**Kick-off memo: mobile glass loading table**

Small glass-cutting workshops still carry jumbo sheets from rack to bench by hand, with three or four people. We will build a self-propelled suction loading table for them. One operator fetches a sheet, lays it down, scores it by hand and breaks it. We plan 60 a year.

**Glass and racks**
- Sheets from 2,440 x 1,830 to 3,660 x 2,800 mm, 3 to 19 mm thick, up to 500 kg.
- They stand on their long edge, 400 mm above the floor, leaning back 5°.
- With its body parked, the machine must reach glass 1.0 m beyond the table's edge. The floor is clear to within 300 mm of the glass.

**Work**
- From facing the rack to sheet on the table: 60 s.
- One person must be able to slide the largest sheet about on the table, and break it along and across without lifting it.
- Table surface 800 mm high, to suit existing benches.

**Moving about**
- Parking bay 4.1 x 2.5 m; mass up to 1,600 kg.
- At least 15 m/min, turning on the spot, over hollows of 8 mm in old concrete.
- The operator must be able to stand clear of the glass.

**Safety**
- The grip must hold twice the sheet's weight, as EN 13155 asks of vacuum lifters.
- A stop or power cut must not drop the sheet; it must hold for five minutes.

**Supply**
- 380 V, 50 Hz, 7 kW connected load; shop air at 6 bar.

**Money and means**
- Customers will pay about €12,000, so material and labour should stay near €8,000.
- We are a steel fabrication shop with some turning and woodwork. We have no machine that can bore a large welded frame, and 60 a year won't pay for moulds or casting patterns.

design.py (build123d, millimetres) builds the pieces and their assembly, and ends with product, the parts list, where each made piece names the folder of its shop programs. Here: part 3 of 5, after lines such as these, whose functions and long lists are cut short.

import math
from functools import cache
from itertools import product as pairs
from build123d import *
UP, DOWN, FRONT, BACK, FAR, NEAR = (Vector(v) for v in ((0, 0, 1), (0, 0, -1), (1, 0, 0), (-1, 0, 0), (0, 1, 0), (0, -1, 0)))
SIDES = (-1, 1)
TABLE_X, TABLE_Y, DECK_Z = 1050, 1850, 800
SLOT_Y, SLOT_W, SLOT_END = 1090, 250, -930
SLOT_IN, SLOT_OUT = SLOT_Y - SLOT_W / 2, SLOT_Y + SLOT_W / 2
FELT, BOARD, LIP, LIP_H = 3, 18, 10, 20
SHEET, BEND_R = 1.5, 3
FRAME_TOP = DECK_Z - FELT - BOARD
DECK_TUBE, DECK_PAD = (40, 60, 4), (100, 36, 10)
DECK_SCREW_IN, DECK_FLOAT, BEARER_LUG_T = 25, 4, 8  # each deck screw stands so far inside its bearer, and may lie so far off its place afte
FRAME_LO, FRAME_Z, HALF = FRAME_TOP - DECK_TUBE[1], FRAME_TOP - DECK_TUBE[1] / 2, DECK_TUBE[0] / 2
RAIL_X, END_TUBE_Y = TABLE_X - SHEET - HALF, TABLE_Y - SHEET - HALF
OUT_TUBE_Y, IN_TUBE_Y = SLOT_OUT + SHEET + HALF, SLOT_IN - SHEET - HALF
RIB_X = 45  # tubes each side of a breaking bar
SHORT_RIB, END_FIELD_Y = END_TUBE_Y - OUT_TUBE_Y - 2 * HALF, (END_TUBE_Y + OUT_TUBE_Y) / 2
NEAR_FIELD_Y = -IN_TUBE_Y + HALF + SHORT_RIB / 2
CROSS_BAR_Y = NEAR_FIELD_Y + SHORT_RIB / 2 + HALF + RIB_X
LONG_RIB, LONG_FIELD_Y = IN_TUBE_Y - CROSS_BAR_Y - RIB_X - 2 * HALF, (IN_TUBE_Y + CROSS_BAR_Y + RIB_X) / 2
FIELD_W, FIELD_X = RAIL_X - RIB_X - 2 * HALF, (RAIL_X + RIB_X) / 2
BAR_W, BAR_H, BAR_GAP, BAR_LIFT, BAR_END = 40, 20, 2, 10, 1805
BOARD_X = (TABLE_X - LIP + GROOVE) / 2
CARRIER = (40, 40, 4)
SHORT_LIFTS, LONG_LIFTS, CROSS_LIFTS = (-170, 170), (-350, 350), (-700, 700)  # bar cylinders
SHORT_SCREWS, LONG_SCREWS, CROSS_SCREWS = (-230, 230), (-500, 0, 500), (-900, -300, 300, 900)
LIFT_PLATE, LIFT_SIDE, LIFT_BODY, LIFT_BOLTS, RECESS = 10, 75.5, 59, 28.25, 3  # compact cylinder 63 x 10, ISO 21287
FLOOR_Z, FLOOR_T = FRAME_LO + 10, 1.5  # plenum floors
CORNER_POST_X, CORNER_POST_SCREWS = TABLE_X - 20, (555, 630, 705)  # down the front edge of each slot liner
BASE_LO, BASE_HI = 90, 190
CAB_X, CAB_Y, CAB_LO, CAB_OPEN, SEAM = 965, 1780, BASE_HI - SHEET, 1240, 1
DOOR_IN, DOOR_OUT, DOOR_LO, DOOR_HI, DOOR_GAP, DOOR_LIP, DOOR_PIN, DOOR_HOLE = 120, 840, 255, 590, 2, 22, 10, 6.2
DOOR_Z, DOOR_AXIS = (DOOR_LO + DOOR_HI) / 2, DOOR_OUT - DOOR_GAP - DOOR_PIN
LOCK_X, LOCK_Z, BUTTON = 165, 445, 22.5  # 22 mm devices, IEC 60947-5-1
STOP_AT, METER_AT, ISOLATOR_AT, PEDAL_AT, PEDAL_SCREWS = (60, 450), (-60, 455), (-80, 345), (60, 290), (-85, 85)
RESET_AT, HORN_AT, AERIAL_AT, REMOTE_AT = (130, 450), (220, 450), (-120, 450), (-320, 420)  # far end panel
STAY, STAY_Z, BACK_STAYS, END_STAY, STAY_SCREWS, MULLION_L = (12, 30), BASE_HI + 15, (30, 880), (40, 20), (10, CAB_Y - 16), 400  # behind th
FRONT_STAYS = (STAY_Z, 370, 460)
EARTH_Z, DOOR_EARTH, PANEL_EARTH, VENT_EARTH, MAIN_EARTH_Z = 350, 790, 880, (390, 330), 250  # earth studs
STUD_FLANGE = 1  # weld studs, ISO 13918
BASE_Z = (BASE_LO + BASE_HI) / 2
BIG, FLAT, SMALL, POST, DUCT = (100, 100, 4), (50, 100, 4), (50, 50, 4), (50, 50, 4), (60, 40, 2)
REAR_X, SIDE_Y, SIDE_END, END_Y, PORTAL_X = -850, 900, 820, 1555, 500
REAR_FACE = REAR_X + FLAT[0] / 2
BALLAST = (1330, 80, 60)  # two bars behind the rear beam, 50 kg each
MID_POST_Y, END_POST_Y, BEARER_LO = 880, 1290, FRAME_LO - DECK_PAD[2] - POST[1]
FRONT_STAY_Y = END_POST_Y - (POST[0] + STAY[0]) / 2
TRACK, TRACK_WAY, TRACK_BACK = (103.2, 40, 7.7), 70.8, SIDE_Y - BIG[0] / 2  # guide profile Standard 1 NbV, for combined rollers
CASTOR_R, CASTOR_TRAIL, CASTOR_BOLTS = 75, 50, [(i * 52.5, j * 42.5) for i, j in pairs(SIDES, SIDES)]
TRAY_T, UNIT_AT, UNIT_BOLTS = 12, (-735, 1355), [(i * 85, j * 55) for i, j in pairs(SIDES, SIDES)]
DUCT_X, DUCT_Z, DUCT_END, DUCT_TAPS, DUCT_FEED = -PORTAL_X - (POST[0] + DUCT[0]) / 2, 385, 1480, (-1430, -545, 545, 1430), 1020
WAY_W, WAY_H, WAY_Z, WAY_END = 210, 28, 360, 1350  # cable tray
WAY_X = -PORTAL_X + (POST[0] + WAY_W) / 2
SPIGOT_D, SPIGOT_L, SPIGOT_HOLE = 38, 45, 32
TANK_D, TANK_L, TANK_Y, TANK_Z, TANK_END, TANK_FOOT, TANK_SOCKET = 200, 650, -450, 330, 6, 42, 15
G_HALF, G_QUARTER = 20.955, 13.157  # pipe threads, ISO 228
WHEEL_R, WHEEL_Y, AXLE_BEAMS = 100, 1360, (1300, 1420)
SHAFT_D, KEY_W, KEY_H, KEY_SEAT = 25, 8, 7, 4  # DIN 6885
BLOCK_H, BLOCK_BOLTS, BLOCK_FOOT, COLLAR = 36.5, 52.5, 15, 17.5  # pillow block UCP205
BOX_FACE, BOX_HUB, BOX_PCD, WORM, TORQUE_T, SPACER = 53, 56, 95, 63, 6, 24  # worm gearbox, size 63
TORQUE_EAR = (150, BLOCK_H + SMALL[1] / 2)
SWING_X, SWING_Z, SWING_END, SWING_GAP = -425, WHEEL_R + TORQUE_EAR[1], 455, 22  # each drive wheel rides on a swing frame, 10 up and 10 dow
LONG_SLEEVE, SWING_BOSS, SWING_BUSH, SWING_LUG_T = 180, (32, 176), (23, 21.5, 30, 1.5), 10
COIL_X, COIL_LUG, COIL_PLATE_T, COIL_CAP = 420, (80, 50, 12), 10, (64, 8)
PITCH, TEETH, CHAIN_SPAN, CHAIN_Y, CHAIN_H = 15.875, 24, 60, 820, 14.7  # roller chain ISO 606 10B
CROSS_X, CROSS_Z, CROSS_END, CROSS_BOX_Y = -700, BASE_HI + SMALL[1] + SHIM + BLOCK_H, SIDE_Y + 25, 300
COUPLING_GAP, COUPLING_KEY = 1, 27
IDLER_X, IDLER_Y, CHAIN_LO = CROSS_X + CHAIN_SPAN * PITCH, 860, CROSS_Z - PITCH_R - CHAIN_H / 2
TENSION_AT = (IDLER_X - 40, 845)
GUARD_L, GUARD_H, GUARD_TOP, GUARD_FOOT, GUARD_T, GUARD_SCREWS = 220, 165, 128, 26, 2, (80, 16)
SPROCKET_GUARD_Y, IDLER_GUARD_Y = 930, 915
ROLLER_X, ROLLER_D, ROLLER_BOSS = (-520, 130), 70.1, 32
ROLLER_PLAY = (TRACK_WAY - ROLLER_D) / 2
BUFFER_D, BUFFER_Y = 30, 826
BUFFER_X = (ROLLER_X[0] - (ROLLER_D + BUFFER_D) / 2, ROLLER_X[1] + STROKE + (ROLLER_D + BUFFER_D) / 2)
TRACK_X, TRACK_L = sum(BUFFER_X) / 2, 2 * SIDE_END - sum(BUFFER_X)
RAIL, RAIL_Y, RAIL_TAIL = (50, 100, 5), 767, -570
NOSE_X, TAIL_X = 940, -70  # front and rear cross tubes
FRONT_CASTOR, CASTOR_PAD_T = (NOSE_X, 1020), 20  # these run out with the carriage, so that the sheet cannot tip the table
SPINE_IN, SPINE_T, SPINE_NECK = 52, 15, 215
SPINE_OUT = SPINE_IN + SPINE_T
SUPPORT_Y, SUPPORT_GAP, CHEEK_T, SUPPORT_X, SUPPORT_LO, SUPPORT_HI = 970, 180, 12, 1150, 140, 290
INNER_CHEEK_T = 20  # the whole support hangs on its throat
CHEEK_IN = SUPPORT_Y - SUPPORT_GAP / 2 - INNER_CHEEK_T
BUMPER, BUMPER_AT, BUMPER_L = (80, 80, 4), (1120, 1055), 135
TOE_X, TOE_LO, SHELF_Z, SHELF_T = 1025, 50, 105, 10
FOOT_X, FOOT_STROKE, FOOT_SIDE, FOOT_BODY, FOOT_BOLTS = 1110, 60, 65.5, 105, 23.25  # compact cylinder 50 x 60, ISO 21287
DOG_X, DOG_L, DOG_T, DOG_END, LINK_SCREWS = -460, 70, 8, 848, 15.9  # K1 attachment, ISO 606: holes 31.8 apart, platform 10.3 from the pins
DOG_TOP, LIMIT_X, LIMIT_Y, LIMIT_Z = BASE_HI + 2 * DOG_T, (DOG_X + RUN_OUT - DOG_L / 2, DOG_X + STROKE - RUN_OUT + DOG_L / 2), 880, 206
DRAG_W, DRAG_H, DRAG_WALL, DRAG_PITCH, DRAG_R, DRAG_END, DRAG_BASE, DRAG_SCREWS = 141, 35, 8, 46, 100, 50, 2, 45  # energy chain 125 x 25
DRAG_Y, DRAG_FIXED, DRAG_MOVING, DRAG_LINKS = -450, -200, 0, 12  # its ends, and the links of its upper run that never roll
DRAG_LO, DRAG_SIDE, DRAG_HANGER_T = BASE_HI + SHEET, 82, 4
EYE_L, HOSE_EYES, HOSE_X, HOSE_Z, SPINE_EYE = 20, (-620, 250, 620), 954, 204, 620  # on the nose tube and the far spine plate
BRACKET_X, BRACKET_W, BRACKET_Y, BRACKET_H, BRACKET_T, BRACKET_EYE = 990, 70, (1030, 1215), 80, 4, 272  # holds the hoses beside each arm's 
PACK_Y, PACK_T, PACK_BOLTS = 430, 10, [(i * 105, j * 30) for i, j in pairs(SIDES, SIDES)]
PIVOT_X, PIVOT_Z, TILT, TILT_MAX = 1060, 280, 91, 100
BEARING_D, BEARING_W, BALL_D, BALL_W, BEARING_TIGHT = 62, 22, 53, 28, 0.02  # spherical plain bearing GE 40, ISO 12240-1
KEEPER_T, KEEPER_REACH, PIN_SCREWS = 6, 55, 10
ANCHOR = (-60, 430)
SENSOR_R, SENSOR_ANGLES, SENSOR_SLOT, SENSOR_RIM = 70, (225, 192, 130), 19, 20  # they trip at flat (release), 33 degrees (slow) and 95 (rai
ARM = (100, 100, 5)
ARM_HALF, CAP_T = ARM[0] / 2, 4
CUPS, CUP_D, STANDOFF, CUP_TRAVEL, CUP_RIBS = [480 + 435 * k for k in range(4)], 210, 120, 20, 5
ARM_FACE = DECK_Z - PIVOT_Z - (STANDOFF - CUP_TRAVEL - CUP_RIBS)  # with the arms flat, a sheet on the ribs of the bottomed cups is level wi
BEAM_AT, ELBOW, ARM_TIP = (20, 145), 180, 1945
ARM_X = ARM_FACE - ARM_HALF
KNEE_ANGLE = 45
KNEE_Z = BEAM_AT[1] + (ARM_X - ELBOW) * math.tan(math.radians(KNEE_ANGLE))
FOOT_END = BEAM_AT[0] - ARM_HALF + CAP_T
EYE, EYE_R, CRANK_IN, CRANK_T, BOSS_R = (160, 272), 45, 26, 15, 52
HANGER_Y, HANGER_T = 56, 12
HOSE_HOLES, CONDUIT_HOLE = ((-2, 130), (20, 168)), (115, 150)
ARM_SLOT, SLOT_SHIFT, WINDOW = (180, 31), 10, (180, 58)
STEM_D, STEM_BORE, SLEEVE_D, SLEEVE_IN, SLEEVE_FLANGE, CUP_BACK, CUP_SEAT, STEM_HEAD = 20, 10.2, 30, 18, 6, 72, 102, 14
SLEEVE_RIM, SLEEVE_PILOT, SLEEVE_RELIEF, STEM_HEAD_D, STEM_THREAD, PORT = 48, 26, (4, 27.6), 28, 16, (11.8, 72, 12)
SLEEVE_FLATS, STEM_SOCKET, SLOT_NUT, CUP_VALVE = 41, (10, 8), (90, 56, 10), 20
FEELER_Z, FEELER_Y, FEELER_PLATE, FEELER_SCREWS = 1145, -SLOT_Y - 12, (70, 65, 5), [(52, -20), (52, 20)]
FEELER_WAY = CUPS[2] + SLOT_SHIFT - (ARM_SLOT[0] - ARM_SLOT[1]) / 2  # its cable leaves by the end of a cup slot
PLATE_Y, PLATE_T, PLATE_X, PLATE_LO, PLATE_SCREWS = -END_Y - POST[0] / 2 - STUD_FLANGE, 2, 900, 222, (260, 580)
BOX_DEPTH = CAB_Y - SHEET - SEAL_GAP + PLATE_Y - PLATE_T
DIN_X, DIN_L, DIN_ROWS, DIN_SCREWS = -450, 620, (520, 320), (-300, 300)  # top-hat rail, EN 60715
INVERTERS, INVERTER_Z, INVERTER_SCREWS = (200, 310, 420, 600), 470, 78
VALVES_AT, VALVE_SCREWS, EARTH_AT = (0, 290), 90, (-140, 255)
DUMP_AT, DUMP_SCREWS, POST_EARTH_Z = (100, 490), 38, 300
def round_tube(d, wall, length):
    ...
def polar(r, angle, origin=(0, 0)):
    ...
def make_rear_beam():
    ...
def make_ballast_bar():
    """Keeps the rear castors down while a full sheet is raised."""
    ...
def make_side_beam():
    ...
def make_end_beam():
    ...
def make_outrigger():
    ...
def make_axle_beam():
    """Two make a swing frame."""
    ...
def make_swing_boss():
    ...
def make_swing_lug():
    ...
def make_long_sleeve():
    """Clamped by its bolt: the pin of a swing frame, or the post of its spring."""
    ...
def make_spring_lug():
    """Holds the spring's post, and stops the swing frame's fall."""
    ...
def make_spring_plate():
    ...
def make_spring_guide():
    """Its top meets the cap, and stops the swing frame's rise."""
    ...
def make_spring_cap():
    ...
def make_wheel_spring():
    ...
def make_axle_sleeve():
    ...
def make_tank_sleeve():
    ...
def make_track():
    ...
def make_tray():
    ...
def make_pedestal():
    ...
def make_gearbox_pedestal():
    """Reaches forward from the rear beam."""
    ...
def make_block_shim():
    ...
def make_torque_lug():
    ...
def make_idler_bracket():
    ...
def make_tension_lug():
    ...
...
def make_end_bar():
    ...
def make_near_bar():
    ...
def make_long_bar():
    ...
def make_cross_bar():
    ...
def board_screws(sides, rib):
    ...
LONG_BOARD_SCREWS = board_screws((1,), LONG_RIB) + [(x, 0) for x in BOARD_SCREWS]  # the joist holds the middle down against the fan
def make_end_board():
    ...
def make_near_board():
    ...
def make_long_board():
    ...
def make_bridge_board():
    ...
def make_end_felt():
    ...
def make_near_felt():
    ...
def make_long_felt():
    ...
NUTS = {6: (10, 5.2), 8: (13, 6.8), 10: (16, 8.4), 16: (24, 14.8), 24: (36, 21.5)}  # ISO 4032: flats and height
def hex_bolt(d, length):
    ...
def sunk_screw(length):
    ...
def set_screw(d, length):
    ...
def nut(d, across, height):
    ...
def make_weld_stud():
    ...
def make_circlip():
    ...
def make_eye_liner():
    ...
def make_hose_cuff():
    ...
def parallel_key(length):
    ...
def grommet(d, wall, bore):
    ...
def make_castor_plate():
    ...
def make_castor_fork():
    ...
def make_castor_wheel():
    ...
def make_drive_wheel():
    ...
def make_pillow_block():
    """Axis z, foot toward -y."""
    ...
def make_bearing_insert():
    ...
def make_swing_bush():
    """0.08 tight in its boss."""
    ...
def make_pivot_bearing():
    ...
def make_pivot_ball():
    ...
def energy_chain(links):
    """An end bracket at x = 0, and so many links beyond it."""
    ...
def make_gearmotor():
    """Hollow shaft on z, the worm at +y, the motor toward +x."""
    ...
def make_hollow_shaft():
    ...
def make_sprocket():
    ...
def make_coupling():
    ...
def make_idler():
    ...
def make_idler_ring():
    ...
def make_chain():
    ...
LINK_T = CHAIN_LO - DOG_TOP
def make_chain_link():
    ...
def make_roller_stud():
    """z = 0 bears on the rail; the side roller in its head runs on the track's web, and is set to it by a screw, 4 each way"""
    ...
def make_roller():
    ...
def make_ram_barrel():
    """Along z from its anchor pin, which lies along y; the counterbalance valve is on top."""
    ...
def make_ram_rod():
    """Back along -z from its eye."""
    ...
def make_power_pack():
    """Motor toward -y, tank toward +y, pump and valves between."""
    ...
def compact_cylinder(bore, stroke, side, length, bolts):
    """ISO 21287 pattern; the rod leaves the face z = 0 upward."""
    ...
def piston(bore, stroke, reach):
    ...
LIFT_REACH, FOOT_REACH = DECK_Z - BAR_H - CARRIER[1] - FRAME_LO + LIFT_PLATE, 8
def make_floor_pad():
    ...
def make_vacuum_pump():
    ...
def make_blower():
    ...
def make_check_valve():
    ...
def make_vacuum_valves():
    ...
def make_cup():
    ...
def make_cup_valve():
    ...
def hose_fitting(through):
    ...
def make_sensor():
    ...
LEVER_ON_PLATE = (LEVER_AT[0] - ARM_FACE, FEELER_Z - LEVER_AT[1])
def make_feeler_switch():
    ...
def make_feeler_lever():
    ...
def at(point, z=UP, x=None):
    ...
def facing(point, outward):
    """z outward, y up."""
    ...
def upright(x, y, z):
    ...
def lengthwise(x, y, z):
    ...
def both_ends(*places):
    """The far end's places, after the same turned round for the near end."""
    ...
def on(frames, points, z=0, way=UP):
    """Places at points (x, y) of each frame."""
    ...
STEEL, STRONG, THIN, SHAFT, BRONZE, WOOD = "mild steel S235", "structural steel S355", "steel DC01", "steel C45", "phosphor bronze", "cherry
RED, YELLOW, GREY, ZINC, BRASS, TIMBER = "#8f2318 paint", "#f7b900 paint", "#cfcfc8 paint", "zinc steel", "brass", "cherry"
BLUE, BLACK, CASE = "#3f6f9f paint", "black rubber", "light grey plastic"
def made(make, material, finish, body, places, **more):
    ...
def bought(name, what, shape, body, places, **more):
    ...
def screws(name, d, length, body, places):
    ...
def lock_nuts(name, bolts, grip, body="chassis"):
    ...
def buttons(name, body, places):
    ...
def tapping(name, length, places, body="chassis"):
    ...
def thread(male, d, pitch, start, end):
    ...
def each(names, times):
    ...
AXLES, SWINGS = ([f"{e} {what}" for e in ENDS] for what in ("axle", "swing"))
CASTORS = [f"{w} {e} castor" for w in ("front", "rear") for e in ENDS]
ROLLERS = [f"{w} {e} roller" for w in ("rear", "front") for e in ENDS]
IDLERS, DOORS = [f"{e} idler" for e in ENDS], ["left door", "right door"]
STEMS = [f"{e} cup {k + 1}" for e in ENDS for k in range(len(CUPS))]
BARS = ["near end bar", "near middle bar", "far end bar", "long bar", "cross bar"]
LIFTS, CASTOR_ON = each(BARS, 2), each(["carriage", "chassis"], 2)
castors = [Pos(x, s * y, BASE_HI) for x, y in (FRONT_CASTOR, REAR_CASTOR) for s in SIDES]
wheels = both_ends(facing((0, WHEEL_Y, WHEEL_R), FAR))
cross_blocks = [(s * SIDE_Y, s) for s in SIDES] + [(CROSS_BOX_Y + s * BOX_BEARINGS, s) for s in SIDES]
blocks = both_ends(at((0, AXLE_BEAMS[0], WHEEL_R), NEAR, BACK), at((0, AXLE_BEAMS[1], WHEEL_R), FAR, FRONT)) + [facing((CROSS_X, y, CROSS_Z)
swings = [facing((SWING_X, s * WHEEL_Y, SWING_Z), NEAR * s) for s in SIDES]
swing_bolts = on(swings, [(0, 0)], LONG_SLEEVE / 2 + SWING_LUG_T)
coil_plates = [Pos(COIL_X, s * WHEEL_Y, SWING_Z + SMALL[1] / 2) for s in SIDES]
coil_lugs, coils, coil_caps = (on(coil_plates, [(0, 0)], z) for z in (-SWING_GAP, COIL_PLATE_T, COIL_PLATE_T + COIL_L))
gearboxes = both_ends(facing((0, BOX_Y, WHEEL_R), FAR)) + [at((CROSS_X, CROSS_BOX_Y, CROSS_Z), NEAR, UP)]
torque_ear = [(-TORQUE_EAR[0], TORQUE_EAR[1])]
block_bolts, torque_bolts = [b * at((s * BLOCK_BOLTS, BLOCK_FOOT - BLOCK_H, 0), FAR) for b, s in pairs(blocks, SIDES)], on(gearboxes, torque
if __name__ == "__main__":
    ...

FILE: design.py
    buffer_bolts = [Pos(x, s * BUFFER_Y, BASE_Z + TRACK[0] / 2) for x, s in pairs(BUFFER_X, SIDES)]
    tank_bolts = [Pos(REAR_X, TANK_Y + s * (TANK_L / 2 + TANK_FOOT), BASE_HI + TANK_END) for s in SIDES]
    sprockets = [at((CROSS_X, s * CHAIN_Y, CROSS_Z), FAR * s, DOWN * s) for s in SIDES]
    coupling = at((CROSS_X, 0, CROSS_Z), FAR, DOWN)
    idlers = [facing((IDLER_X, s * CHAIN_Y, CROSS_Z), FAR * s) for s in SIDES]
    units = [Pos(UNIT_AT[0], s * UNIT_AT[1], BASE_HI + TRAY_T) for s in SIDES]
    tank_ends = [facing((REAR_X, TANK_Y + s * (TANK_L / 2 + TANK_END), TANK_Z), FAR * s) for s in SIDES]
    tank_ports = [end * Pos(0, 0, TANK_SOCKET) for end in tank_ends]
    guards = [facing((x, s * y, z), FAR * s) for x, y, z in ((CROSS_X, SPROCKET_GUARD_Y, BASE_HI + TRAY_T), (IDLER_X, IDLER_GUARD_Y, BASE_HI)) for s in SIDES]
    spigots = [Pos(DUCT_X, y, DUCT_Z + DUCT[1] / 2) for y in DUCT_TAPS] + [at((DUCT_X, DUCT_FEED, DUCT_Z - DUCT[1] / 2), DOWN)] + [at((DUCT_X, y, FLOOR_Z - FLOOR_T / 2), DOWN) for y in DUCT_TAPS]
    rollers = [facing((x, s * (RAIL_Y + RAIL[0] / 2), BASE_Z + k * ROLLER_PLAY), FAR * s) for x, k in zip(ROLLER_X, SIDES) for s in SIDES]
    dogs = [at((DOG_X, s * CHAIN_Y, DOG_TOP - DOG_T / 2), UP * s, FRONT) * Pos(0, 0, -DOG_T / 2) for s in SIDES]
    links = [Pos(DOG_X, s * CHAIN_Y, DOG_TOP) for s in SIDES]
    pack = Pos(TAIL_X, PACK_Y, BASE_HI + PACK_T)
    tilt_sensors = [polar(SENSOR_R, a, PIVOT) for a in SENSOR_ANGLES]
    jack = at((FOOT_X, 0, SHELF_Z), DOWN, FAR)
    drag_fixed, drag_moving = Pos(DRAG_FIXED, DRAG_Y, DRAG_LO + 2 * DRAG_R), Pos(DRAG_MOVING, DRAG_Y, DRAG_LO)
    PAD_TOP, BRACKET_EYE_Y = BASE_HI + CASTOR_PAD_T, BRACKET_Y[1] - BRACKET_T - HALF
    hose_eyes = [at((HOSE_X, y, BASE_HI + HALF), FRONT, FAR) for y in HOSE_EYES] + [Pos(SPINE_EYE, SPINE_OUT + HALF, HOSE_Z)] + [at((BRACKET_X, s * BRACKET_EYE_Y, BRACKET_EYE), FRONT, UP) for s in SIDES]

    arm = Pos(PIVOT_X, 0, PIVOT_Z) * Rot(0, TILT - 90, 0)
    eye, anchor = (arm * Pos(EYE[0], 0, EYE[1])).position, Vector(ANCHOR[0], 0, ANCHOR[1])
    ram_way, ram_length = (eye - anchor).normalized(), (eye - anchor).length
    barrel = at(anchor, ram_way, FAR.cross(ram_way))
    hubs = [arm * upright(0, y, 0) for y in (-SUPPORT_Y, SUPPORT_Y, 0)]
    cup_way = (arm * Pos(1, 0, 0)).position - arm.position
    support_pins = [at((PIVOT_X, s * (CHEEK_IN + SUPPORT_PIN), PIVOT_Z), FAR * s, DOWN) for s in SIDES]
    spine_pins = [at((x, SPINE_OUT, z), FAR, tail) for (x, z), tail in ((PIVOT, DOWN), (ANCHOR, FRONT))]
    crank_pin = arm * at((EYE[0], CRANK_PIN / 2, EYE[1]), FAR, FRONT.rotate(Axis.Y, -CRANK_KEEPER))
    pins = support_pins + spine_pins + [crank_pin]
    cups = [arm * at((ARM_FACE, s * SLOT_Y, z), FRONT, UP) for s in SIDES for z in CUPS]
    cup_valves = [cup * at((0, 0, -SLEEVE_IN - STEM_HEAD), DOWN, FRONT) for cup in cups]
    fittings, TEES, ELBOWS = [valve * Pos(0, 0, CUP_VALVE) for valve in cup_valves], (0, 1, 4, 5), (2, 3, 6, 7)
    feeler_plate = arm * at((ARM_FACE, FEELER_Y, FEELER_Z), FAR, FRONT)
    feeler = feeler_plate * Pos(0, 0, FEELER_PLATE[2])

    deck_ties = list(pairs(SIDES, (-END_TUBE_Y, -OUT_TUBE_Y, -IN_TUBE_Y, CROSS_BAR_Y - RIB_X, CROSS_BAR_Y + RIB_X, IN_TUBE_Y, OUT_TUBE_Y, END_TUBE_Y)))
    deck_pads = [at((s * (PORTAL_X - POST[0] / 2), y, FRAME_LO), UP, FRONT * s) for s, y in deck_ties]
    bearer_lugs = [pad * Pos(-DECK_SCREW_IN, 0, -DECK_PAD[2]) for pad in deck_pads]
    deck_washers = on(bearer_lugs, [(0, 0)], -BEARER_LUG_T, DOWN)
    short_fields = (-END_FIELD_Y, NEAR_FIELD_Y, END_FIELD_Y)
    bars = [at((0, -END_FIELD_Y, 0), UP, NEAR), lengthwise(0, NEAR_FIELD_Y, 0), lengthwise(0, END_FIELD_Y, 0), lengthwise(0, LONG_FIELD_Y, 0), Pos(0, CROSS_BAR_Y, 0)]
    lifts = [bar * Pos(x, 0, FRAME_LO) * Rot(0, 0, 90) for bar, xs in zip(bars, [SHORT_LIFTS] * 3 + [LONG_LIFTS, CROSS_LIFTS]) for x in xs]
    lifters = [lift * Pos(0, 0, -LIFT_PLATE) for lift in lifts]
    carriers, strips = [bar * Pos(0, 0, DECK_Z - BAR_H - CARRIER[1] / 2) for bar in bars], [bar * Pos(0, 0, DECK_Z - BAR_H / 2) for bar in bars]
    end_boards = both_ends(Pos(0, END_FIELD_Y, FRAME_TOP))
    near_boards, long_boards = ([Pos(x, y, FRAME_TOP) for x in (-2 * BOARD_X, 0)] for y in (NEAR_FIELD_Y, LONG_FIELD_Y))
    felt_up, lip_z = Pos(0, 0, BOARD + FELT / 2), FRAME_TOP + LIP_H / 2

    end_fascias = [facing((x * TABLE_X / 2, s * TABLE_Y, 0), FAR * s) for s, x in pairs(SIDES, SIDES)]
    side_fascias = [facing((TABLE_X, s * END_FIELD_Y, 0), FRONT) for s in SIDES]
    middle_fascia = [facing((TABLE_X, 0, 0), FRONT)]
    back_fascias = [facing((-TABLE_X, s * BACK_FASCIA / 2, 0), BACK) for s in SIDES]
    right_liners, left_liners = [facing((0, y, 0), NEAR) for y in (-SLOT_IN, SLOT_OUT)], [facing((0, y, 0), FAR) for y in (-SLOT_OUT, SLOT_IN)]
    slot_ends = [facing((SLOT_END, s * SLOT_Y, 0), FRONT) for s in SIDES]
    corner_posts = [liner * at((hand * CORNER_POST_X, 0, -SHEET), UP, FAR) for liners, hand in ((right_liners, 1), (left_liners, -1)) for liner in liners]
    door_panel, vent_panel = (facing((0, s * CAB_Y, 0), FAR * s) for s in SIDES)
    doors = [at((s * DOOR_AXIS, -CAB_Y, DOOR_Z), NEAR, FRONT * s) for s in SIDES]
    locks = [at((s * LOCK_X, -CAB_Y, LOCK_Z), NEAR, FRONT * s) for s in SIDES]
    door_edge = (DOOR_HI - DOOR_LO) / 2 - DOOR_GAP
    door_pivots = [at((s * DOOR_AXIS, DOOR_PIN - CAB_Y, DOOR_Z + k * door_edge + (k > 0) * 0.1), UP * k, FRONT * k) for s, k in pairs(SIDES, SIDES)]
    stop_buttons = [panel * Pos(*STOP_AT) for panel in (door_panel, vent_panel)]
    plate, plate_back = facing((0, PLATE_Y - PLATE_T, 0), NEAR), facing((VALVES_AT[0], PLATE_Y, VALVES_AT[1]), FAR)
    upper, lower = (plate * Pos(0, z) for z in DIN_ROWS)
    dump, box_y = facing((DUMP_AT[0], PLATE_Y, DUMP_AT[1]), FAR), PLATE_Y - PLATE_T - BOX_DEPTH / 2
    reset, horn, aerial = (vent_panel * Pos(*spot) for spot in (RESET_AT, HORN_AT, AERIAL_AT))
    inverters = [plate * Pos(x, INVERTER_Z) for x in INVERTERS]
    plate_studs = on([plate], [(s * PORTAL_X, z) for s, z in pairs(SIDES, PLATE_SCREWS)], -PLATE_T)
    front_stays, back_stays = [Pos(CAB_X - SHEET, s * FRONT_STAY_Y, z) for s, z in pairs(SIDES, FRONT_STAYS)], [at((SHEET - CAB_X, s * y, STAY_Z), UP, BACK) for s, y in pairs(SIDES, BACK_STAYS)]
    earth_seats = [at((0, SHEET + CARRIER[0] - CAB_Y, MAIN_EARTH_Z), FAR, DOWN), vent_panel * at((*VENT_EARTH, -SHEET), DOWN, FRONT)] + [at((s * x, SHEET - CAB_Y, EARTH_Z), FAR, UP) for x in (PANEL_EARTH, DOOR_EARTH) for s in SIDES]
    earth_seats += [at((-PORTAL_X, POST[0] / 2 - END_Y, POST_EARTH_Z), FAR, DOWN)]
    earths = [seat * Pos(0, 0, STUD_FLANGE) for seat in earth_seats]

    neck, neck_nut = [thread(True, 22, 1.5, (0, 0, 0), (0, 0, -14))], [thread(False, 22, 1.5, (0, 0, 0), (0, 0, -14))]
    pipe_end = [thread(True, G_HALF, 1.814, (0, 0, 0), (0, 0, -10))]
    hose_end = [thread(True, G_QUARTER, 1.337, (0, 0, 0), (0, 0, -9))]
    sensor = dict(finish="chrome", grams=80, threads=[thread(True, 18, 1, (0, 0, 0), (0, 0, 50))])
    box_taps = [thread(False, 8, 1.25, (x, y, BOX_FACE), (x, y, BOX_FACE - 14)) for x, y in BOX_BOLTS]
    CASTOR, BLOCK, ROLLER = "heavy swivel castor 150 x 50, polyurethane, 900 kg", "pillow block bearing UCP205", "combined track roller 70.1 with adjustable side roller, stud M24, sealed"
    TRAVEL, FEED = (f"geared brake motor 380 V {power} kW, size 63 worm drive 50:1" for power in (0.55, 0.75))
    RAM, LIFTER, JACK = "hydraulic cylinder 80/45 x 495, 16 MPa, bushed rear eye, screwed spherical rod eye, counterbalance valves", "compact air cylinder 63 x 10, spring return, extended rod", "compact air cylinder 50 x 60"
    IDLER, FEELER, LOCK = "idler sprocket 10B, 24 teeth, with sealed ball bearing", "limit switch 24 V with sprung roller lever", "quarter-turn cabinet lock, opened only by its key"
    BEARING, DRAG = "spherical plain bearing GE 40, PTFE-lined, sealed", "energy chain 125 x 25, radius 100"

    assembly = Compound(children=[
        *made(make_rear_beam, STEEL, RED, "chassis", [lengthwise(REAR_X, 0, BASE_Z)]),  # Rear beam
        *made(make_ballast_bar, STEEL, RED, "chassis", [facing((REAR_X - FLAT[0] / 2, s * (BALLAST[0] / 2 + 10), BASE_Z), BACK) for s in SIDES]),  # Ballast bar
        *made(make_side_beam, STEEL, RED, "chassis", [at(((REAR_FACE + SIDE_END) / 2, s * SIDE_Y, BASE_Z), UP * s, FRONT) for s in SIDES]),  # Side beam
        *made(make_end_beam, STEEL, RED, "chassis", [Pos((REAR_FACE + PORTAL_X + FLAT[0] / 2) / 2, s * END_Y, BASE_Z) for s in SIDES]),  # End beam
        *made(make_outrigger, STEEL, RED, "chassis", both_ends(*[lengthwise(s * PORTAL_X, (END_Y + SIDE_Y + (BIG[0] - FLAT[0]) / 2) / 2, BASE_Z) for s in SIDES])),  # Outrigger
        *made(make_swing_lug, STEEL, RED, "chassis", [upright(SWING_X, s * WHEEL_Y + k * (LONG_SLEEVE + SWING_LUG_T) / 2, SWING_Z) for s, k in pairs(SIDES, SIDES)]),  # Swing lug
        *made(make_spring_lug, STEEL, RED, "chassis", coil_lugs),  # Spring lug
        *bought("Track", "guide profile Standard 1 NbV for combined rollers, cut and drilled", make_track(), "chassis", [facing((TRACK_X, s * TRACK_BACK, BASE_Z), NEAR * s) for s in SIDES], finish=RED, material=STRONG, grams=20700),  # Track
        *made(make_tray, STEEL, RED, "chassis", [at((0, 0, BASE_HI + TRAY_T), DOWN, FRONT), Pos(0, 0, BASE_HI)]),  # Tray
        *made(make_pedestal, STEEL, RED, "chassis", [Pos(CROSS_X, s * SIDE_Y, BASE_HI + SMALL[1] / 2) for s in SIDES]),  # Pedestal
        *made(make_gearbox_pedestal, STEEL, RED, "chassis", [Pos(CROSS_X, y, BASE_HI + SMALL[1] / 2) for y, _ in cross_blocks[2:]]),  # Gearbox pedestal
        *made(make_torque_lug, STEEL, RED, "chassis", [upright(REAR_FACE, CROSS_BOX_Y - BOX_FACE - TORQUE_T - SPACER, CROSS_Z - TORQUE_EAR[0])]),  # Torque lug
        *made(make_idler_bracket, STEEL, RED, "chassis", [upright(IDLER_X, s * (IDLER_Y + 4), BASE_HI) for s in SIDES]),  # Idler bracket
        *made(make_tension_lug, STEEL, RED, "chassis", [facing((TENSION_AT[0], s * TENSION_AT[1], CROSS_Z), BACK) for s in SIDES]),  # Tension lug
        *made(make_sensor_bracket, STEEL, RED, "chassis", [upright(x, -LIMIT_Y, BASE_HI) for x in LIMIT_X], threads=[thread(False, 18, 1, *[(0, LIMIT_Z - BASE_HI, z) for z in (-3, 3)])]),  # Sensor bracket
        *made(make_post, STEEL, RED, "chassis", [at((s * PORTAL_X, y, (BASE_HI + BEARER_LO) / 2), BACK, UP) for y, s in pairs((-END_Y, -END_POST_Y, -MID_POST_Y, MID_POST_Y, END_POST_Y, END_Y), SIDES)]),  # Post

        *made(make_middle_bearer, STEEL, RED, "chassis", [lengthwise(s * PORTAL_X, 0, BEARER_LO + POST[1] / 2) for s in SIDES]),  # Middle bearer
        *made(make_end_bearer, STEEL, RED, "chassis", both_ends(*[lengthwise(s * PORTAL_X, END_FIELD_Y, BEARER_LO + POST[1] / 2) for s in SIDES])),  # End bearer
        *made(make_bearer_lug, STEEL, RED, "chassis", bearer_lugs),  # Bearer lug
        *made(make_chain_hanger, STEEL, RED, "chassis", [upright(0, DRAG_Y + DRAG_SIDE, 0)]),  # Chain hanger
        *made(make_air_duct, STEEL, RED, "chassis", [lengthwise(DUCT_X, 0, DUCT_Z)]),  # Air duct
        *made(make_duct_cap, STEEL, RED, "chassis", [facing((DUCT_X, s * DUCT_END, DUCT_Z), FAR * s) for s in SIDES]),  # Duct cap
        *made(make_cable_tray, THIN, RED, "chassis", [lengthwise(WAY_X, 0, WAY_Z)]),  # Cable tray
        *made(make_spigot, STEEL, RED, "chassis", spigots),  # Spigot
        *made(make_tank_sleeve, STEEL, RED, "chassis", on(tank_bolts, [(0, 0)], -TANK_END - FLAT[1])),  # Tank sleeve
        *made(make_front_stay, STEEL, RED, "chassis", front_stays),  # Front stay
        *made(make_back_stay, STEEL, RED, "chassis", back_stays),  # Back stay
        *made(make_end_stay, STEEL, RED, "chassis", both_ends(at((0, 0, BASE_HI + END_STAY[1]), DOWN, FAR))),  # End stay
        *made(make_mullion, STEEL, RED, "chassis", [at((0, s * (CAB_Y - SHEET - CARRIER[0] / 2), z + MULLION_L / 2), BACK, UP) for s, z in zip(SIDES, (PLATE_LO + PLATE_T, BASE_HI + END_STAY[1]))]),  # Mullion
        *bought("Weld stud", "weld stud M6 x 12", make_weld_stud(), ["chassis"] * 8 + DOORS + ["chassis"], plate_studs + earths, finish="steel", material=STEEL, grams=3, threads=[thread(True, 6, 1, (0, 0, 0), (0, 0, 11))]),  # Weld stud

        *made(make_axle_beam, STEEL, RED, each(SWINGS, 2), [Pos(0, s * y, SWING_Z) for s, y in pairs(SIDES, AXLE_BEAMS)]),  # Axle beam
        *made(make_axle_sleeve, STEEL, RED, each(SWINGS, 4) + SWINGS, on(block_bolts[:8], [(0, 0)], -BLOCK_FOOT - SMALL[1]) + on(torque_bolts[:2], [(0, 0)], -TORQUE_T - SPACER - SMALL[0])),  # Axle sleeve
        *made(make_swing_boss, STEEL, RED, SWINGS, on(swings, [(0, 0)], -SWING_BOSS[1] / 2)),  # Swing boss
        *bought("Swing bush", "flanged plastic plain bearing 20 x 23 x 21.5", make_swing_bush(), each(SWINGS, 2), [swing * at((0, 0, k * SWING_BOSS[1] / 2), UP * k) for swing, k in pairs(swings, SIDES)], finish="dark grey plastic", material="PA6-GF30", grams=4),  # Swing bush
        *made(make_long_sleeve, STEEL, ZINC, "chassis", on(swings, [(0, 0)], -LONG_SLEEVE / 2) + coil_lugs),  # Long sleeve
        *screws("Swing bolt", 10, 220, "chassis", swing_bolts),  # Swing bolt
        *lock_nuts("Swing nut", swing_bolts, LONG_SLEEVE + 2 * SWING_LUG_T),  # Swing nut
        *made(make_spring_plate, STEEL, RED, SWINGS, coil_plates),  # Spring plate
        *made(make_spring_guide, STEEL, RED, SWINGS, coils),  # Spring guide
        *screws("Spring plate screw", 6, 16, each(SWINGS, 2), on(coils, [(0, y - WHEEL_Y) for y in AXLE_BEAMS])),  # Spring plate screw
        *made(make_wheel_spring, "spring steel", "blackened steel", "chassis", coils),  # Wheel spring
        *made(make_spring_cap, STEEL, ZINC, "chassis", coil_caps),  # Spring cap
        *screws("Spring bolt", 10, 200, "chassis", on(coil_caps, [(0, 0)], COIL_CAP[1])),  # Spring bolt
        *bought("Castor plate", CASTOR, make_castor_plate(), CASTOR_ON, castors, finish=ZINC, grams=1400),  # Castor plate
        *bought("Castor fork", CASTOR, make_castor_fork(), CASTORS, castors, finish=RED, grams=1500),  # Castor fork
        *bought("Castor wheel", CASTOR, make_castor_wheel(), [c + " wheel" for c in CASTORS], [c * upright(CASTOR_TRAIL, 0, CASTOR_R - BASE_HI) for c in castors], finish="dark grey rubber", grams=2300),  # Castor wheel
        *screws("Castor screw", 10, 20, each(CASTOR_ON, 4), on(castors, CASTOR_BOLTS, -8, DOWN)),  # Castor screw
        *made(make_axle, SHAFT, "blackened steel", AXLES, both_ends(lengthwise(0, WHEEL_Y, WHEEL_R))),  # Axle
        *made(make_cross_shaft, SHAFT, "blackened steel", "cross shaft", [at((CROSS_X, 0, CROSS_Z), BACK, FAR * s) for s in SIDES]),  # Cross shaft
        *bought("Coupling", "rigid sleeve coupling, bore 25 keyed", make_coupling(), "cross shaft", [coupling], finish="blackened steel", grams=850, threads=[thread(False, 8, 1.25, (0, -22.5, z), (0, -12.5, z)) for z in (-COUPLING_KEY, COUPLING_KEY)]),  # Coupling
        *bought("Drive wheel", "drive wheel 200 x 50, polyurethane on iron, bore 25 keyed", make_drive_wheel(), AXLES, wheels, finish="dark grey rubber", grams=4800, threads=[thread(False, 8, 1.25, (0, -22.5, 31.5), (0, -12.5, 31.5))]),  # Drive wheel
        *bought("Sprocket", "sprocket 10B, 24 teeth, bore 25 keyed", make_sprocket(), "cross shaft", sprockets, finish="blackened steel", grams=1100, threads=[thread(False, 8, 1.25, (0, -22.5, 22), (0, -12.5, 22))]),  # Sprocket
        *bought("Hub set screw", "ISO4026 M8x10", set_screw(8, 10), AXLES + ["cross shaft"] * 4, [w * at((0, -22.5, z), NEAR) for ws, zs in ((wheels, [31.5]), (sprockets, [22]), ([coupling], [-COUPLING_KEY, COUPLING_KEY])) for w, z in pairs(ws, zs)]),  # Hub set screw
        *bought("Hub key", "parallel key DIN 6885 8 x 7 x 40", parallel_key(40), AXLES + ["cross shaft"] * 4, [w * at((0, SHAFT_D / 2 - KEY_SEAT, z), FAR, UP) for ws, zs in ((wheels, [0]), (sprockets, [12]), ([coupling], [-COUPLING_KEY, COUPLING_KEY])) for w, z in pairs(ws, zs)], finish="steel", grams=17),  # Hub key
        *bought("Gearbox key", "parallel key DIN 6885 8 x 7 x 70", parallel_key(70), AXLES + ["cross shaft"], [g * at((0, SHAFT_D / 2 - KEY_SEAT, 0), FAR, UP) for g in gearboxes], finish="steel", grams=30),  # Gearbox key
        *bought("Pillow block", BLOCK, make_pillow_block(), each(SWINGS, 2) + ["chassis"] * 4, blocks, finish="dark green paint", grams=600),  # Pillow block
        *bought("Bearing insert", BLOCK, make_bearing_insert(), each(AXLES, 2) + ["cross shaft"] * 4, blocks, finish="steel", grams=200, threads=[thread(False, 6, 1, (0, 18.5, COLLAR), (0, 12.5, COLLAR))]),  # Bearing insert
        *bought("Collar set screw", "ISO4026 M6x6", set_screw(6, 6), each(AXLES, 2) + ["cross shaft"] * 4, [b * at((0, 18.5, COLLAR), FAR) for b in blocks]),  # Collar set screw
        *screws("Block bolt", 10, 80, each(SWINGS, 4), block_bolts[:8]),  # Block bolt
        *lock_nuts("Block nut", block_bolts[:8], BLOCK_FOOT + SMALL[1], each(SWINGS, 4)),  # Block nut
        *made(make_block_shim, "stainless steel 304", "stainless steel", "chassis", [Pos(CROSS_X, y, BASE_HI + SMALL[1]) for y, _ in cross_blocks]),  # Block shim
        *screws("Block screw", 10, 30, "chassis", block_bolts[8:]),  # Block screw
        *bought("Travel gearmotor", TRAVEL, make_gearmotor(), SWINGS, gearboxes[:2], finish=BLUE, grams=19000, threads=box_taps),  # Travel gearmotor
        *bought("Travel output", TRAVEL, make_hollow_shaft(), AXLES, gearboxes[:2], finish="steel", grams=1800),  # Travel output
        *bought("Carriage gearmotor", FEED, make_gearmotor(), "chassis", gearboxes[2:], finish=BLUE, grams=19000, threads=box_taps),  # Carriage gearmotor
        *bought("Carriage output", FEED, make_hollow_shaft(), "cross shaft", gearboxes[2:], finish="steel", grams=1800),  # Carriage output
        *made(make_torque_plate, STEEL, ZINC, SWINGS + ["chassis"], [g * Pos(0, 0, BOX_FACE) for g in gearboxes]),  # Torque plate
        *screws("Gearbox screw", 8, 16, each(SWINGS + ["chassis"], 4), on(gearboxes, BOX_BOLTS, BOX_FACE + TORQUE_T)),  # Gearbox screw
        *made(make_torque_spacer, STEEL, ZINC, SWINGS + ["chassis"], on(gearboxes, torque_ear, BOX_FACE + TORQUE_T)),  # Torque spacer
        *screws("Torque bolt", 10, 100, SWINGS, torque_bolts[:2]),  # Torque bolt
        *lock_nuts("Torque nut", torque_bolts[:2], TORQUE_T + SPACER + SMALL[0], SWINGS),  # Torque nut
        *screws("Torque screw", 10, 40, "chassis", torque_bolts[2:]),  # Torque screw
        *bought("Idler", IDLER, make_idler(), IDLERS, idlers, finish="blackened steel", grams=800),  # Idler
        *bought("Idler ring", IDLER, make_idler_ring(), "chassis", idlers, finish="steel", grams=60),  # Idler ring
        *made(make_idler_spacer, STEEL, ZINC, "chassis", on(idlers, [(0, 0)], 9)),  # Idler spacer
        *bought("Idler bolt", "ISO4017 M16x80", hex_bolt(16, 80), "chassis", on(idlers, [(0, 0)], -9, DOWN)),  # Idler bolt
        *bought("Idler nut", "ISO4032 M16", nut(16, *NUTS[16]), "chassis", on(idlers, [(0, 0)], IDLER_Y + 8 - CHAIN_Y)),  # Idler nut
        *bought("Tension screw", "ISO4017 M8x45", hex_bolt(8, 45), "chassis", [at((IDLER_X - 12.5 - 45, s * TENSION_AT[1], CROSS_Z), BACK) for s in SIDES]),  # Tension screw
        *bought("Tension nut", "ISO4032 M8", nut(8, *NUTS[8]), "chassis", [at((TENSION_AT[0] - 4, s * TENSION_AT[1], CROSS_Z), BACK) for s in SIDES]),  # Tension nut
        *bought("Chain", "roller chain 10B, 144 links", make_chain(), "chassis", [upright(CROSS_X, s * CHAIN_Y, CROSS_Z) for s in SIDES], finish="blackened steel", grams=2100),  # Chain
        *made(make_chain_guard, THIN, YELLOW, "chassis", guards),  # Chain guard
        *buttons("Guard screw", "chassis", [guard * at((s * GUARD_SCREWS[0], GUARD_T, GUARD_SCREWS[1]), FAR) for guard, s in pairs(guards, SIDES)]),  # Guard screw
        *bought("Buffer", "polyurethane buffer 30 x 70.8 on a steel sleeve, bore 10.5", round_tube(BUFFER_D, (BUFFER_D - 10.5) / 2, TRACK_WAY), "chassis", on(buffer_bolts, [(0, 0)], -(TRACK[0] + TRACK_WAY) / 2), finish=BLACK, material="TPU", grams=100),  # Buffer
        *screws("Buffer bolt", 10, 120, "chassis", buffer_bolts),  # Buffer bolt
        *lock_nuts("Buffer nut", buffer_bolts, TRACK[0]),  # Buffer nut
        *bought("Carriage sensor", "inductive proximity switch M18, 8 mm range, 24 V", make_sensor(), "chassis", [at((x, -DOG_END - 4, LIMIT_Z), NEAR) for x in LIMIT_X], **sensor),  # Carriage sensor

        *made(make_spine_plate, STRONG, RED, "carriage", [upright(0, s * (SPINE_IN + SPINE_T / 2), 0) for s in SIDES]),  # Spine plate
        *made(make_spine_tie, STEEL, RED, "carriage", [lengthwise(x, 0, BASE_Z) for x in (TAIL_X, NOSE_X)]),  # Spine tie
        *made(make_nose_tube, STEEL, RED, "carriage", [lengthwise(NOSE_X, s * (CHEEK_IN + SPINE_OUT) / 2, BASE_Z) for s in SIDES]),  # Nose tube
        *made(make_tail_tube, STEEL, RED, "carriage", [lengthwise(TAIL_X, s * TAIL_Y, BASE_Z) for s in SIDES]),  # Tail tube
        *made(make_carriage_rail, STRONG, RED, "carriage", [Pos(RAIL_MID, s * RAIL_Y, BASE_Z) for s in SIDES]),  # Carriage rail
        *made(make_roller_boss, STEEL, RED, "carriage", on(rollers, [(0, 0)], -RAIL[0])),  # Roller boss
        *made(make_castor_pad, STRONG, RED, "carriage", [castors[0] * Rot(0, 0, 180), castors[1]]),  # Castor pad
        *made(make_dog_pad, STEEL, RED, "carriage", [Pos(DOG_X, s * RAIL_Y, BASE_HI) for s in SIDES]),  # Dog pad
        *made(make_chain_dog, STEEL, RED, "carriage", dogs),  # Chain dog
        *made(make_pack_plate, STEEL, RED, "carriage", [pack * Pos(0, 0, -PACK_T)]),  # Pack plate
        *made(make_inner_cheek, STRONG, RED, "carriage", [upright(0, s * (CHEEK_IN + INNER_CHEEK_T / 2), 0) for s in SIDES]),  # Inner cheek
        *made(make_outer_cheek, STEEL, RED, "carriage", [upright(0, s * (SUPPORT_Y + (SUPPORT_GAP + CHEEK_T) / 2), 0) for s in SIDES]),  # Outer cheek
        *made(make_support_plate, STEEL, RED, "carriage", [facing((SUPPORT_X - CHEEK_T, s * SUPPORT_Y, (SUPPORT_LO + SUPPORT_HI) / 2), FRONT) for s in SIDES]),  # Support plate
        *made(make_bumper, STEEL, RED, "carriage", [lengthwise(BUMPER_AT[0], s * BUMPER_AT[1], SUPPORT_LO - BUMPER[1] / 2) for s in SIDES]),  # Bumper
        *made(make_bumper_cap, STEEL, RED, "carriage", [facing((BUMPER_AT[0], s * BUMPER_AT[1] + k * BUMPER_L / 2, SUPPORT_LO - BUMPER[1] / 2), FAR * k) for s, k in pairs(SIDES, SIDES)]),  # Bumper cap
        *made(make_foot_shelf, STEEL, RED, "carriage", [Pos(FOOT_X, 0, SHELF_Z)]),  # Foot shelf
        *made(make_toe_plate, STEEL, RED, "carriage", [facing((SUPPORT_X - 6, 0, (TOE_LO + SHELF_Z - SHELF_T) / 2), FRONT)]),  # Toe plate
        *made(make_chain_trough, THIN, RED, "carriage", [Pos(*TROUGH_AT, DRAG_LO)]),  # Chain trough
        *made(make_hose_bracket, STEEL, RED, "carriage", [at((BRACKET_X, 0, PAD_TOP + BRACKET_T), UP, FRONT * s) for s in SIDES]),  # Hose bracket
        *made(make_hose_eye, STEEL, RED, "carriage", hose_eyes),  # Hose eye
        *bought("Eye liner", "self-adhesive PVC chafe strip 24 x 1.5", make_eye_liner(), "carriage", hose_eyes[-2:], finish="black plastic", material="PVC", grams=7),  # Eye liner
        *bought("Energy chain", DRAG + ", with its fixed end bracket", energy_chain(DRAG_LINKS), "chassis", [drag_fixed], finish="black plastic", grams=1900),  # Energy chain
        *bought("Energy chain end", "moving end bracket for " + DRAG, energy_chain(0), "carriage", [drag_moving], finish="black plastic", grams=70),  # Energy chain end
        *buttons("Fixed end screw", "chassis", on([drag_fixed], drag_screws(0, 0), DRAG_BASE)),  # Fixed end screw
        *tapping("Moving end screw", 9.5, on([drag_moving], drag_screws(0, 0), DRAG_BASE), "carriage"),  # Moving end screw
        *bought("Roller stud", ROLLER, make_roller_stud(), "carriage", rollers, finish="steel", grams=650, threads=[thread(True, 24, 3, (0, 0, -RAIL[0] + 2), (0, 0, -RAIL[0] - 26))]),  # Roller stud
        *bought("Roller", ROLLER, make_roller(), ROLLERS, rollers, finish="steel", grams=700),  # Roller
        *bought("Roller nut", "ISO4032 M24", nut(24, *NUTS[24]), "carriage", on(rollers, [(0, 0)], -RAIL[0], DOWN)),  # Roller nut
        *bought("Chain link", "attachment link K1 for roller chain 10B", make_chain_link(), "carriage", links, finish="blackened steel", grams=40),  # Chain link
        *screws("Link screw", 5, 10, "carriage", on(links, [(0, s * LINK_SCREWS) for s in SIDES], LINK_T)),  # Link screw
        *bought("Foot cylinder", JACK, compact_cylinder(50, FOOT_STROKE, FOOT_SIDE, FOOT_BODY, FOOT_BOLTS), "carriage", [jack], finish="aluminium", grams=700, threads=[thread(False, 8, 1.25, (v, v, 0), (v, v, -14)) for v in (-FOOT_BOLTS, FOOT_BOLTS)]),  # Foot cylinder
        *bought("Foot piston", JACK, piston(50, FOOT_STROKE, FOOT_REACH), "floor foot", [jack], finish="chrome", grams=300, threads=[thread(False, 10, 1.5, (0, 0, FOOT_REACH), (0, 0, FOOT_REACH - 18))]),  # Foot piston
        *bought("Floor pad", "rubber machine foot 56, stud M10", make_floor_pad(), "floor foot", [jack * Pos(0, 0, FOOT_REACH)], finish=BLACK, grams=150, threads=[thread(True, 10, 1.5, (0, 0, 0), (0, 0, -15))]),  # Floor pad
        *screws("Foot screw", 8, 20, "carriage", on([jack], [(s * FOOT_BOLTS, s * FOOT_BOLTS) for s in SIDES], SHELF_T)),  # Foot screw
        *bought("Power pack", "hydraulic power pack 380 V 2.2 kW, 8 L/min at 14 MPa, relief at 16 MPa, with 24 V directional valve", make_power_pack(), "carriage", [pack], finish="dark grey paint", grams=34000),  # Power pack
        *screws("Pack screw", 8, 16, "carriage", on([pack], PACK_BOLTS, 6)),  # Pack screw
        *bought("Tilt sensor", "inductive proximity switch M18, 8 mm range, 24 V", make_sensor(), "carriage", [at((x, -CRANK_IN - CRANK_T - 4, z), NEAR) for x, z in tilt_sensors], **sensor),  # Tilt sensor
        *bought("Sensor nut", "lock nut M18 x 1", nut(18, 24, 4), ["chassis"] * 2 + ["carriage"] * 6, [at((x, -LIMIT_Y - 3, LIMIT_Z), NEAR) for x in LIMIT_X] + [at((x, y, z), way) for y, way in ((-SPINE_OUT, NEAR), (-SPINE_IN, FAR)) for x, z in tilt_sensors], finish="chrome", grams=5, threads=[thread(False, 18, 1, (0, 0, 0), (0, 0, 4))]),  # Sensor nut
        *bought("Ram barrel", RAM, make_ram_barrel(), "ram barrel", [barrel], finish="black paint", grams=17500),  # Ram barrel
        *bought("Ram rod", RAM, make_ram_rod(), "ram rod", [barrel * Pos(0, 0, ram_length)], finish="chrome", grams=12000),  # Ram rod
        *made(make_support_pin, SHAFT, "steel", "carriage", support_pins),  # Support pin
        *made(make_spine_pin, SHAFT, "steel", "carriage", spine_pins),  # Spine pin
        *made(make_crank_pin, SHAFT, "steel", "arms", [crank_pin]),  # Crank pin
        *made(make_keeper, STEEL, "#b0a070 zinc steel", ["carriage"] * 4 + ["arms"], pins),  # Keeper
        *screws("Keeper screw", 8, 16, ["carriage"] * 12 + ["arms"] * 3, on(pins, [(KEEPER_REACH, 0), (0, -PIN_SCREWS), (0, PIN_SCREWS)], KEEPER_T)),  # Keeper screw

        *made(make_cross_beam, STRONG, YELLOW, "arms", [arm * lengthwise(BEAM_AT[0], 0, BEAM_AT[1])]),  # Cross beam
        *made(make_near_foot, STRONG, YELLOW, "arms", [arm * Pos(FOOT_END, -SLOT_Y, BEAM_AT[1])]),  # Near foot
        *made(make_far_foot, STRONG, YELLOW, "arms", [arm * Pos(FOOT_END, SLOT_Y, BEAM_AT[1])]),  # Far foot
        *made(make_knee, STRONG, YELLOW, "arms", [arm * Pos((ELBOW + ARM_X) / 2, s * SLOT_Y, (BEAM_AT[1] + KNEE_Z) / 2) * Rot(0, -KNEE_ANGLE, 0) for s in SIDES]),  # Knee
        *made(make_cup_bar, STRONG, YELLOW, "arms", [arm * at((ARM_X, s * SLOT_Y, KNEE_Z), BACK, UP) for s in SIDES]),  # Cup bar
        *made(make_arm_cap, STEEL, YELLOW, "arms", [arm * facing((FOOT_END, s * SLOT_Y, BEAM_AT[1]), BACK) for s in SIDES] + [arm * Pos(ARM_X, s * SLOT_Y, ARM_TIP - CAP_T) for s in SIDES]),  # Arm cap
        *made(make_crank, STRONG, YELLOW, "arms", [arm * upright(0, s * (CRANK_IN + CRANK_T / 2), 0) for s in SIDES]),  # Crank
        *made(make_hanger, STEEL, YELLOW, "arms", [arm * upright(0, s * SUPPORT_Y + k * HANGER_Y, 0) for s, k in pairs(SIDES, SIDES)]),  # Hanger
        *made(make_support_hub, STEEL, YELLOW, "arms", hubs[:2]),  # Support hub
        *made(make_middle_hub, STEEL, YELLOW, "arms", hubs[2:]),  # Middle hub
        *made(make_feeler_plate, STEEL, YELLOW, "arms", [feeler_plate]),  # Feeler plate
        *bought("Pivot bearing", BEARING, make_pivot_bearing(), "arms", hubs, finish="steel", grams=150),  # Pivot bearing
        *bought("Pivot ball", BEARING, make_pivot_ball(), "carriage", hubs, finish="chrome", grams=160),  # Pivot ball
        *bought("Circlip", "circlip 62 x 2, DIN 472", make_circlip(), "arms", on(hubs, [(0, 0)], BEARING_W / 2), finish="blackened steel", material="spring steel", grams=11, flexible=True),  # Circlip
        *made(make_pivot_spacer, STEEL, ZINC, "carriage", [at((PIVOT_X, s * SPINE_IN, PIVOT_Z), NEAR * s) for s in SIDES]),  # Pivot spacer
        *bought("Feeler grommet", "rubber grommet 31, bore 7", grommet(ARM_SLOT[1], ARM[2], 7), "arms", [arm * at((ARM_FACE, -SLOT_Y, FEELER_WAY), FRONT)], finish=BLACK, material="rubber", grams=10),  # Feeler grommet
        *bought("Conduit grommet", "rubber grommet 32, bore 23", grommet(32, ARM[2], 23), "arms", [arm * at((CONDUIT_HOLE[0], -SLOT_Y - ARM_HALF, CONDUIT_HOLE[1]), NEAR)], finish=BLACK, material="rubber", grams=10),  # Conduit grommet
        *bought("Hose grommet", "rubber grommet 24, bore 15", grommet(24, ARM[2], 15), "arms", [arm * at((x, s * (SLOT_Y + ARM_HALF), z), FAR * s) for s, (x, z) in pairs(SIDES, HOSE_HOLES)], finish=BLACK, material="rubber", grams=6),  # Hose grommet
        *made(make_sleeve, BRONZE, "bronze", "arms", cups, threads=[thread(True, SLEEVE_D, 1.5, (0, 0, -4), (0, 0, -SLEEVE_IN))]),  # Sleeve
        *made(make_sleeve_nut, STEEL, ZINC, "arms", [cup * Pos(0, 0, -ARM[2] - SLOT_NUT[2]) for cup in cups], threads=[thread(False, SLEEVE_D, 1.5, (0, 0, 0), (0, 0, SLOT_NUT[2]))]),  # Sleeve nut
        *made(make_stem, SHAFT, "chrome", STEMS, cups),  # Stem
        *made(make_cup_spring, "spring steel", "blackened steel", "arms", on(cups, [(0, 0)], SLEEVE_FLANGE)),  # Cup spring
        *bought("Cup", "suction cup 210, nitrile on an aluminium disc", make_cup(), STEMS, cups, finish=BLACK, grams=1300),  # Cup
        *bought("Cup nut", "sealing lock nut M16 x 1.5 with polyamide ring", nut(16, 24, 8), STEMS, on(cups, [(0, 0)], CUP_SEAT), finish=ZINC, grams=18, threads=[thread(False, STEM_THREAD, 1.5, (0, 0, 0), (0, 0, 8))]),  # Cup nut
        *bought("Cup valve", "self-closing vacuum flow valve G1/4", make_cup_valve(), STEMS, cup_valves, finish="aluminium", grams=20, threads=hose_end + [thread(False, G_QUARTER, 1.337, (0, 0, CUP_VALVE), (0, 0, CUP_VALVE - 11))]),  # Cup valve
        *bought("Hose tee", "swivel tee G1/4 for vacuum hose", hose_fitting(True), [STEMS[k] for k in TEES], [fittings[k] for k in TEES], finish=BRASS, grams=45, threads=hose_end),  # Hose tee
        *bought("Hose elbow", "swivel elbow G1/4 for vacuum hose", hose_fitting(False), [STEMS[k] for k in ELBOWS], [fittings[k] for k in ELBOWS], finish=BRASS, grams=35, threads=hose_end),  # Hose elbow
        *bought("Feeler switch", FEELER, make_feeler_switch(), "arms", [feeler], finish="#5f7890 paint", grams=130),  # Feeler switch
        *bought("Feeler lever", FEELER, make_feeler_lever(), "feeler", [feeler * Pos(*LEVER_ON_PLATE, 24.05)], finish="steel", grams=25),  # Feeler lever
        *screws("Feeler screw", 5, 30, "arms", on([feeler], FEELER_SCREWS, 25)),  # Feeler screw

        *bought("Vacuum pump", "oil-lubricated rotary vane vacuum pump 40 m3/h, 380 V 1.1 kW, with inlet filter and oil mist separator", make_vacuum_pump(), "chassis", units[:1], finish="grey paint", grams=36000),  # Vacuum pump
        *bought("Blower", "side channel blower 210 m3/h, 380 V 1.5 kW, with relief valve set to 3 kPa", make_blower(), "chassis", units[1:], finish="aluminium", grams=22000),  # Blower
        *screws("Unit screw", 8, 16, "chassis", on(units, UNIT_BOLTS, 6)),  # Unit screw
        *made(make_tank_shell, STEEL, RED, "chassis", [at((REAR_X, TANK_Y - TANK_L / 2, TANK_Z), FAR)]),  # Tank shell
        *made(make_tank_end, STEEL, RED, "chassis", tank_ends),  # Tank end
        *bought("Tank socket", "weld socket G1/2, half length", round_tube(27, (27 - G_HALF) / 2, TANK_SOCKET), "chassis", tank_ends, finish=RED, material=STEEL, grams=30, threads=[thread(False, G_HALF, 1.814, (0, 0, 0), (0, 0, TANK_SOCKET))]),  # Tank socket
        *bought("Hose cuff", "hose cuff 38 with worm-drive clip", make_hose_cuff(), "chassis", on(spigots, [(0, 0)], SPIGOT_L - 30) + [units[1] * at((40, -155, 50), NEAR, UP)], finish=BLACK, material="rubber", grams=40),  # Hose cuff
        *screws("Tank bolt", 10, 120, "chassis", tank_bolts),  # Tank bolt
        *lock_nuts("Tank nut", tank_bolts, TANK_END + FLAT[1]),  # Tank nut
        *bought("Check valve", "check valve G1/2", make_check_valve(), "chassis", tank_ports[:1], finish=BRASS, grams=200, threads=pipe_end),  # Check valve
        *bought("Vacuum valves", "two latching vacuum valves 24 V, each with check valve, vacuum switch set to 85 kPa and blow-off, G1/2", make_vacuum_valves(), "chassis", tank_ports[1:], finish="aluminium", grams=1100, threads=pipe_end),  # Vacuum valves

        *made(make_back_rail, STEEL, GREY, "chassis", [at((-RAIL_X, 0, FRAME_Z), UP, NEAR)]),  # Back rail

        *made(make_end_rail, STEEL, GREY, "chassis", [lengthwise(RAIL_X, s * END_FIELD_Y, FRAME_Z) for s in SIDES]),  # End rail
        *made(make_middle_rail, STEEL, GREY, "chassis", [lengthwise(RAIL_X, 0, FRAME_Z)]),  # Middle rail
        *made(make_bridge_tube, STEEL, GREY, "chassis", [lengthwise(SLOT_END - SHEET - HALF, s * SLOT_Y, FRAME_Z) for s in SIDES]),  # Bridge tube
        *made(make_end_tube, STEEL, GREY, "chassis", both_ends(at((0, END_TUBE_Y, FRAME_Z), UP, BACK))),  # End tube
        *made(make_slot_tube, STEEL, GREY, "chassis", both_ends(Pos(0, OUT_TUBE_Y, FRAME_Z), at((0, IN_TUBE_Y, FRAME_Z), UP, BACK))),  # Slot tube
        *made(make_groove_tube, STEEL, GREY, "chassis", [at((0, CROSS_BAR_Y + s * RIB_X, FRAME_Z), UP, FRONT * s) for s in SIDES]),  # Groove tube
        *made(make_short_rib, STEEL, GREY, "chassis", [lengthwise(s * RIB_X, y, FRAME_Z) for y, s in pairs(short_fields, SIDES)]),  # Short rib
        *made(make_long_rib, STEEL, GREY, "chassis", [lengthwise(s * RIB_X, LONG_FIELD_Y, FRAME_Z) for s in SIDES]),  # Long rib
        *made(make_joist, STEEL, GREY, "chassis", [at((s * FIELD_X, LONG_FIELD_Y, FRAME_TOP - CARRIER[1] / 2), UP, FRONT * s) for s in SIDES]),  # Joist
        *made(make_short_floor, THIN, GREY, "chassis", [Pos(FIELD_X, y, FLOOR_Z) for y in short_fields]),  # Short floor
        *made(make_long_floor, THIN, GREY, "chassis", [Pos(FIELD_X, LONG_FIELD_Y, FLOOR_Z)]),  # Long floor
        *made(make_short_feed_floor, THIN, GREY, "chassis", [at((-FIELD_X, y, FLOOR_Z), UP if y < 0 else DOWN, FRONT) for y in short_fields]),  # Short feed floor
        *made(make_long_feed_floor, THIN, GREY, "chassis", [Pos(-FIELD_X, LONG_FIELD_Y, FLOOR_Z)]),  # Long feed floor
        *made(make_lift_plate, STEEL, GREY, "chassis", lifts),  # Lift plate
        *made(make_deck_pad, STEEL, GREY, "chassis", deck_pads),  # Deck pad
        *made(make_corner_post, STEEL, GREY, "chassis", corner_posts),  # Corner post
        *bought("Deck washer", "hardened washer 8.4 x 23 x 4, DIN 6340", round_tube(23, 7.3, 4), "chassis", deck_washers, finish="blackened steel", material=SHAFT, grams=11),  # Deck washer
        *screws("Deck screw", 8, 20, "chassis", on(deck_washers, [(0, 0)], 4)),  # Deck screw
        *bought("Bar cylinder", LIFTER, compact_cylinder(63, BAR_LIFT, LIFT_SIDE, LIFT_BODY, LIFT_BOLTS), "chassis", lifters, finish="aluminium", grams=600),  # Bar cylinder
        *bought("Bar piston", LIFTER, piston(63, BAR_LIFT, LIFT_REACH), LIFTS, lifters, finish="chrome", grams=250, threads=[thread(False, 10, 1.5, (0, 0, LIFT_REACH), (0, 0, LIFT_REACH - 18))]),  # Bar piston
        *screws("Cylinder screw", 6, 65, "chassis", on(lifters, [(s * LIFT_BOLTS, s * LIFT_BOLTS) for s in SIDES], RECESS - LIFT_BODY, DOWN)),  # Cylinder screw
        *made(make_short_carrier, STEEL, GREY, BARS[:3], carriers[:3]),  # Short carrier
        *made(make_long_carrier, STEEL, GREY, BARS[3], carriers[3:4]),  # Long carrier
        *made(make_cross_carrier, STEEL, GREY, BARS[4], carriers[4:]),  # Cross carrier
        *screws("Rod screw", 10, 16, LIFTS, on(lifters, [(0, 0)], LIFT_REACH + CARRIER[2])),  # Rod screw
        *made(make_end_bar, WOOD, TIMBER, BARS[0:3:2], strips[0:3:2]),  # End bar
        *made(make_near_bar, WOOD, TIMBER, BARS[1], strips[1:2]),  # Near bar
        *made(make_long_bar, WOOD, TIMBER, BARS[3], strips[3:4]),  # Long bar
        *made(make_cross_bar, WOOD, TIMBER, BARS[4], strips[4:]),  # Cross bar
        *bought("Bar screw", "ISO10642 M4x25", sunk_screw(25), each(BARS[:3], 2) + each(BARS[3:4], 3) + each(BARS[4:], 4), [strip * Pos(x, 0, BAR_H / 2) for strip, xs in zip(strips, [SHORT_SCREWS] * 3 + [LONG_SCREWS, CROSS_SCREWS]) for x in xs]),  # Bar screw
        *made(make_end_board, "plywood", "plywood", "chassis", end_boards),  # End board
        *made(make_near_board, "plywood", "plywood", "chassis", near_boards),  # Near board
        *made(make_long_board, "plywood", "plywood", "chassis", long_boards),  # Long board
        *made(make_bridge_board, "plywood", "plywood", "chassis", [Pos((SLOT_END - TABLE_X) / 2, s * SLOT_Y, FRAME_TOP) for s in SIDES]),  # Bridge board
        *bought("Board screw", "ISO10642 M4x25", sunk_screw(25), "chassis", on(end_boards, board_screws(SIDES, SHORT_RIB), BOARD) + on(near_boards, board_screws((1,), SHORT_RIB), BOARD) + on(long_boards, LONG_BOARD_SCREWS, BOARD)),  # Board screw
        *made(make_end_felt, "felt", "black felt", "chassis", [felt_up * at((0, s * END_FIELD_Y, FRAME_TOP), UP * s, FRONT) for s in SIDES]),  # End felt
        *made(make_near_felt, "felt", "black felt", "chassis", [felt_up * board for board in near_boards]),  # Near felt
        *made(make_long_felt, "felt", "black felt", "chassis", [felt_up * board for board in long_boards]),  # Long felt
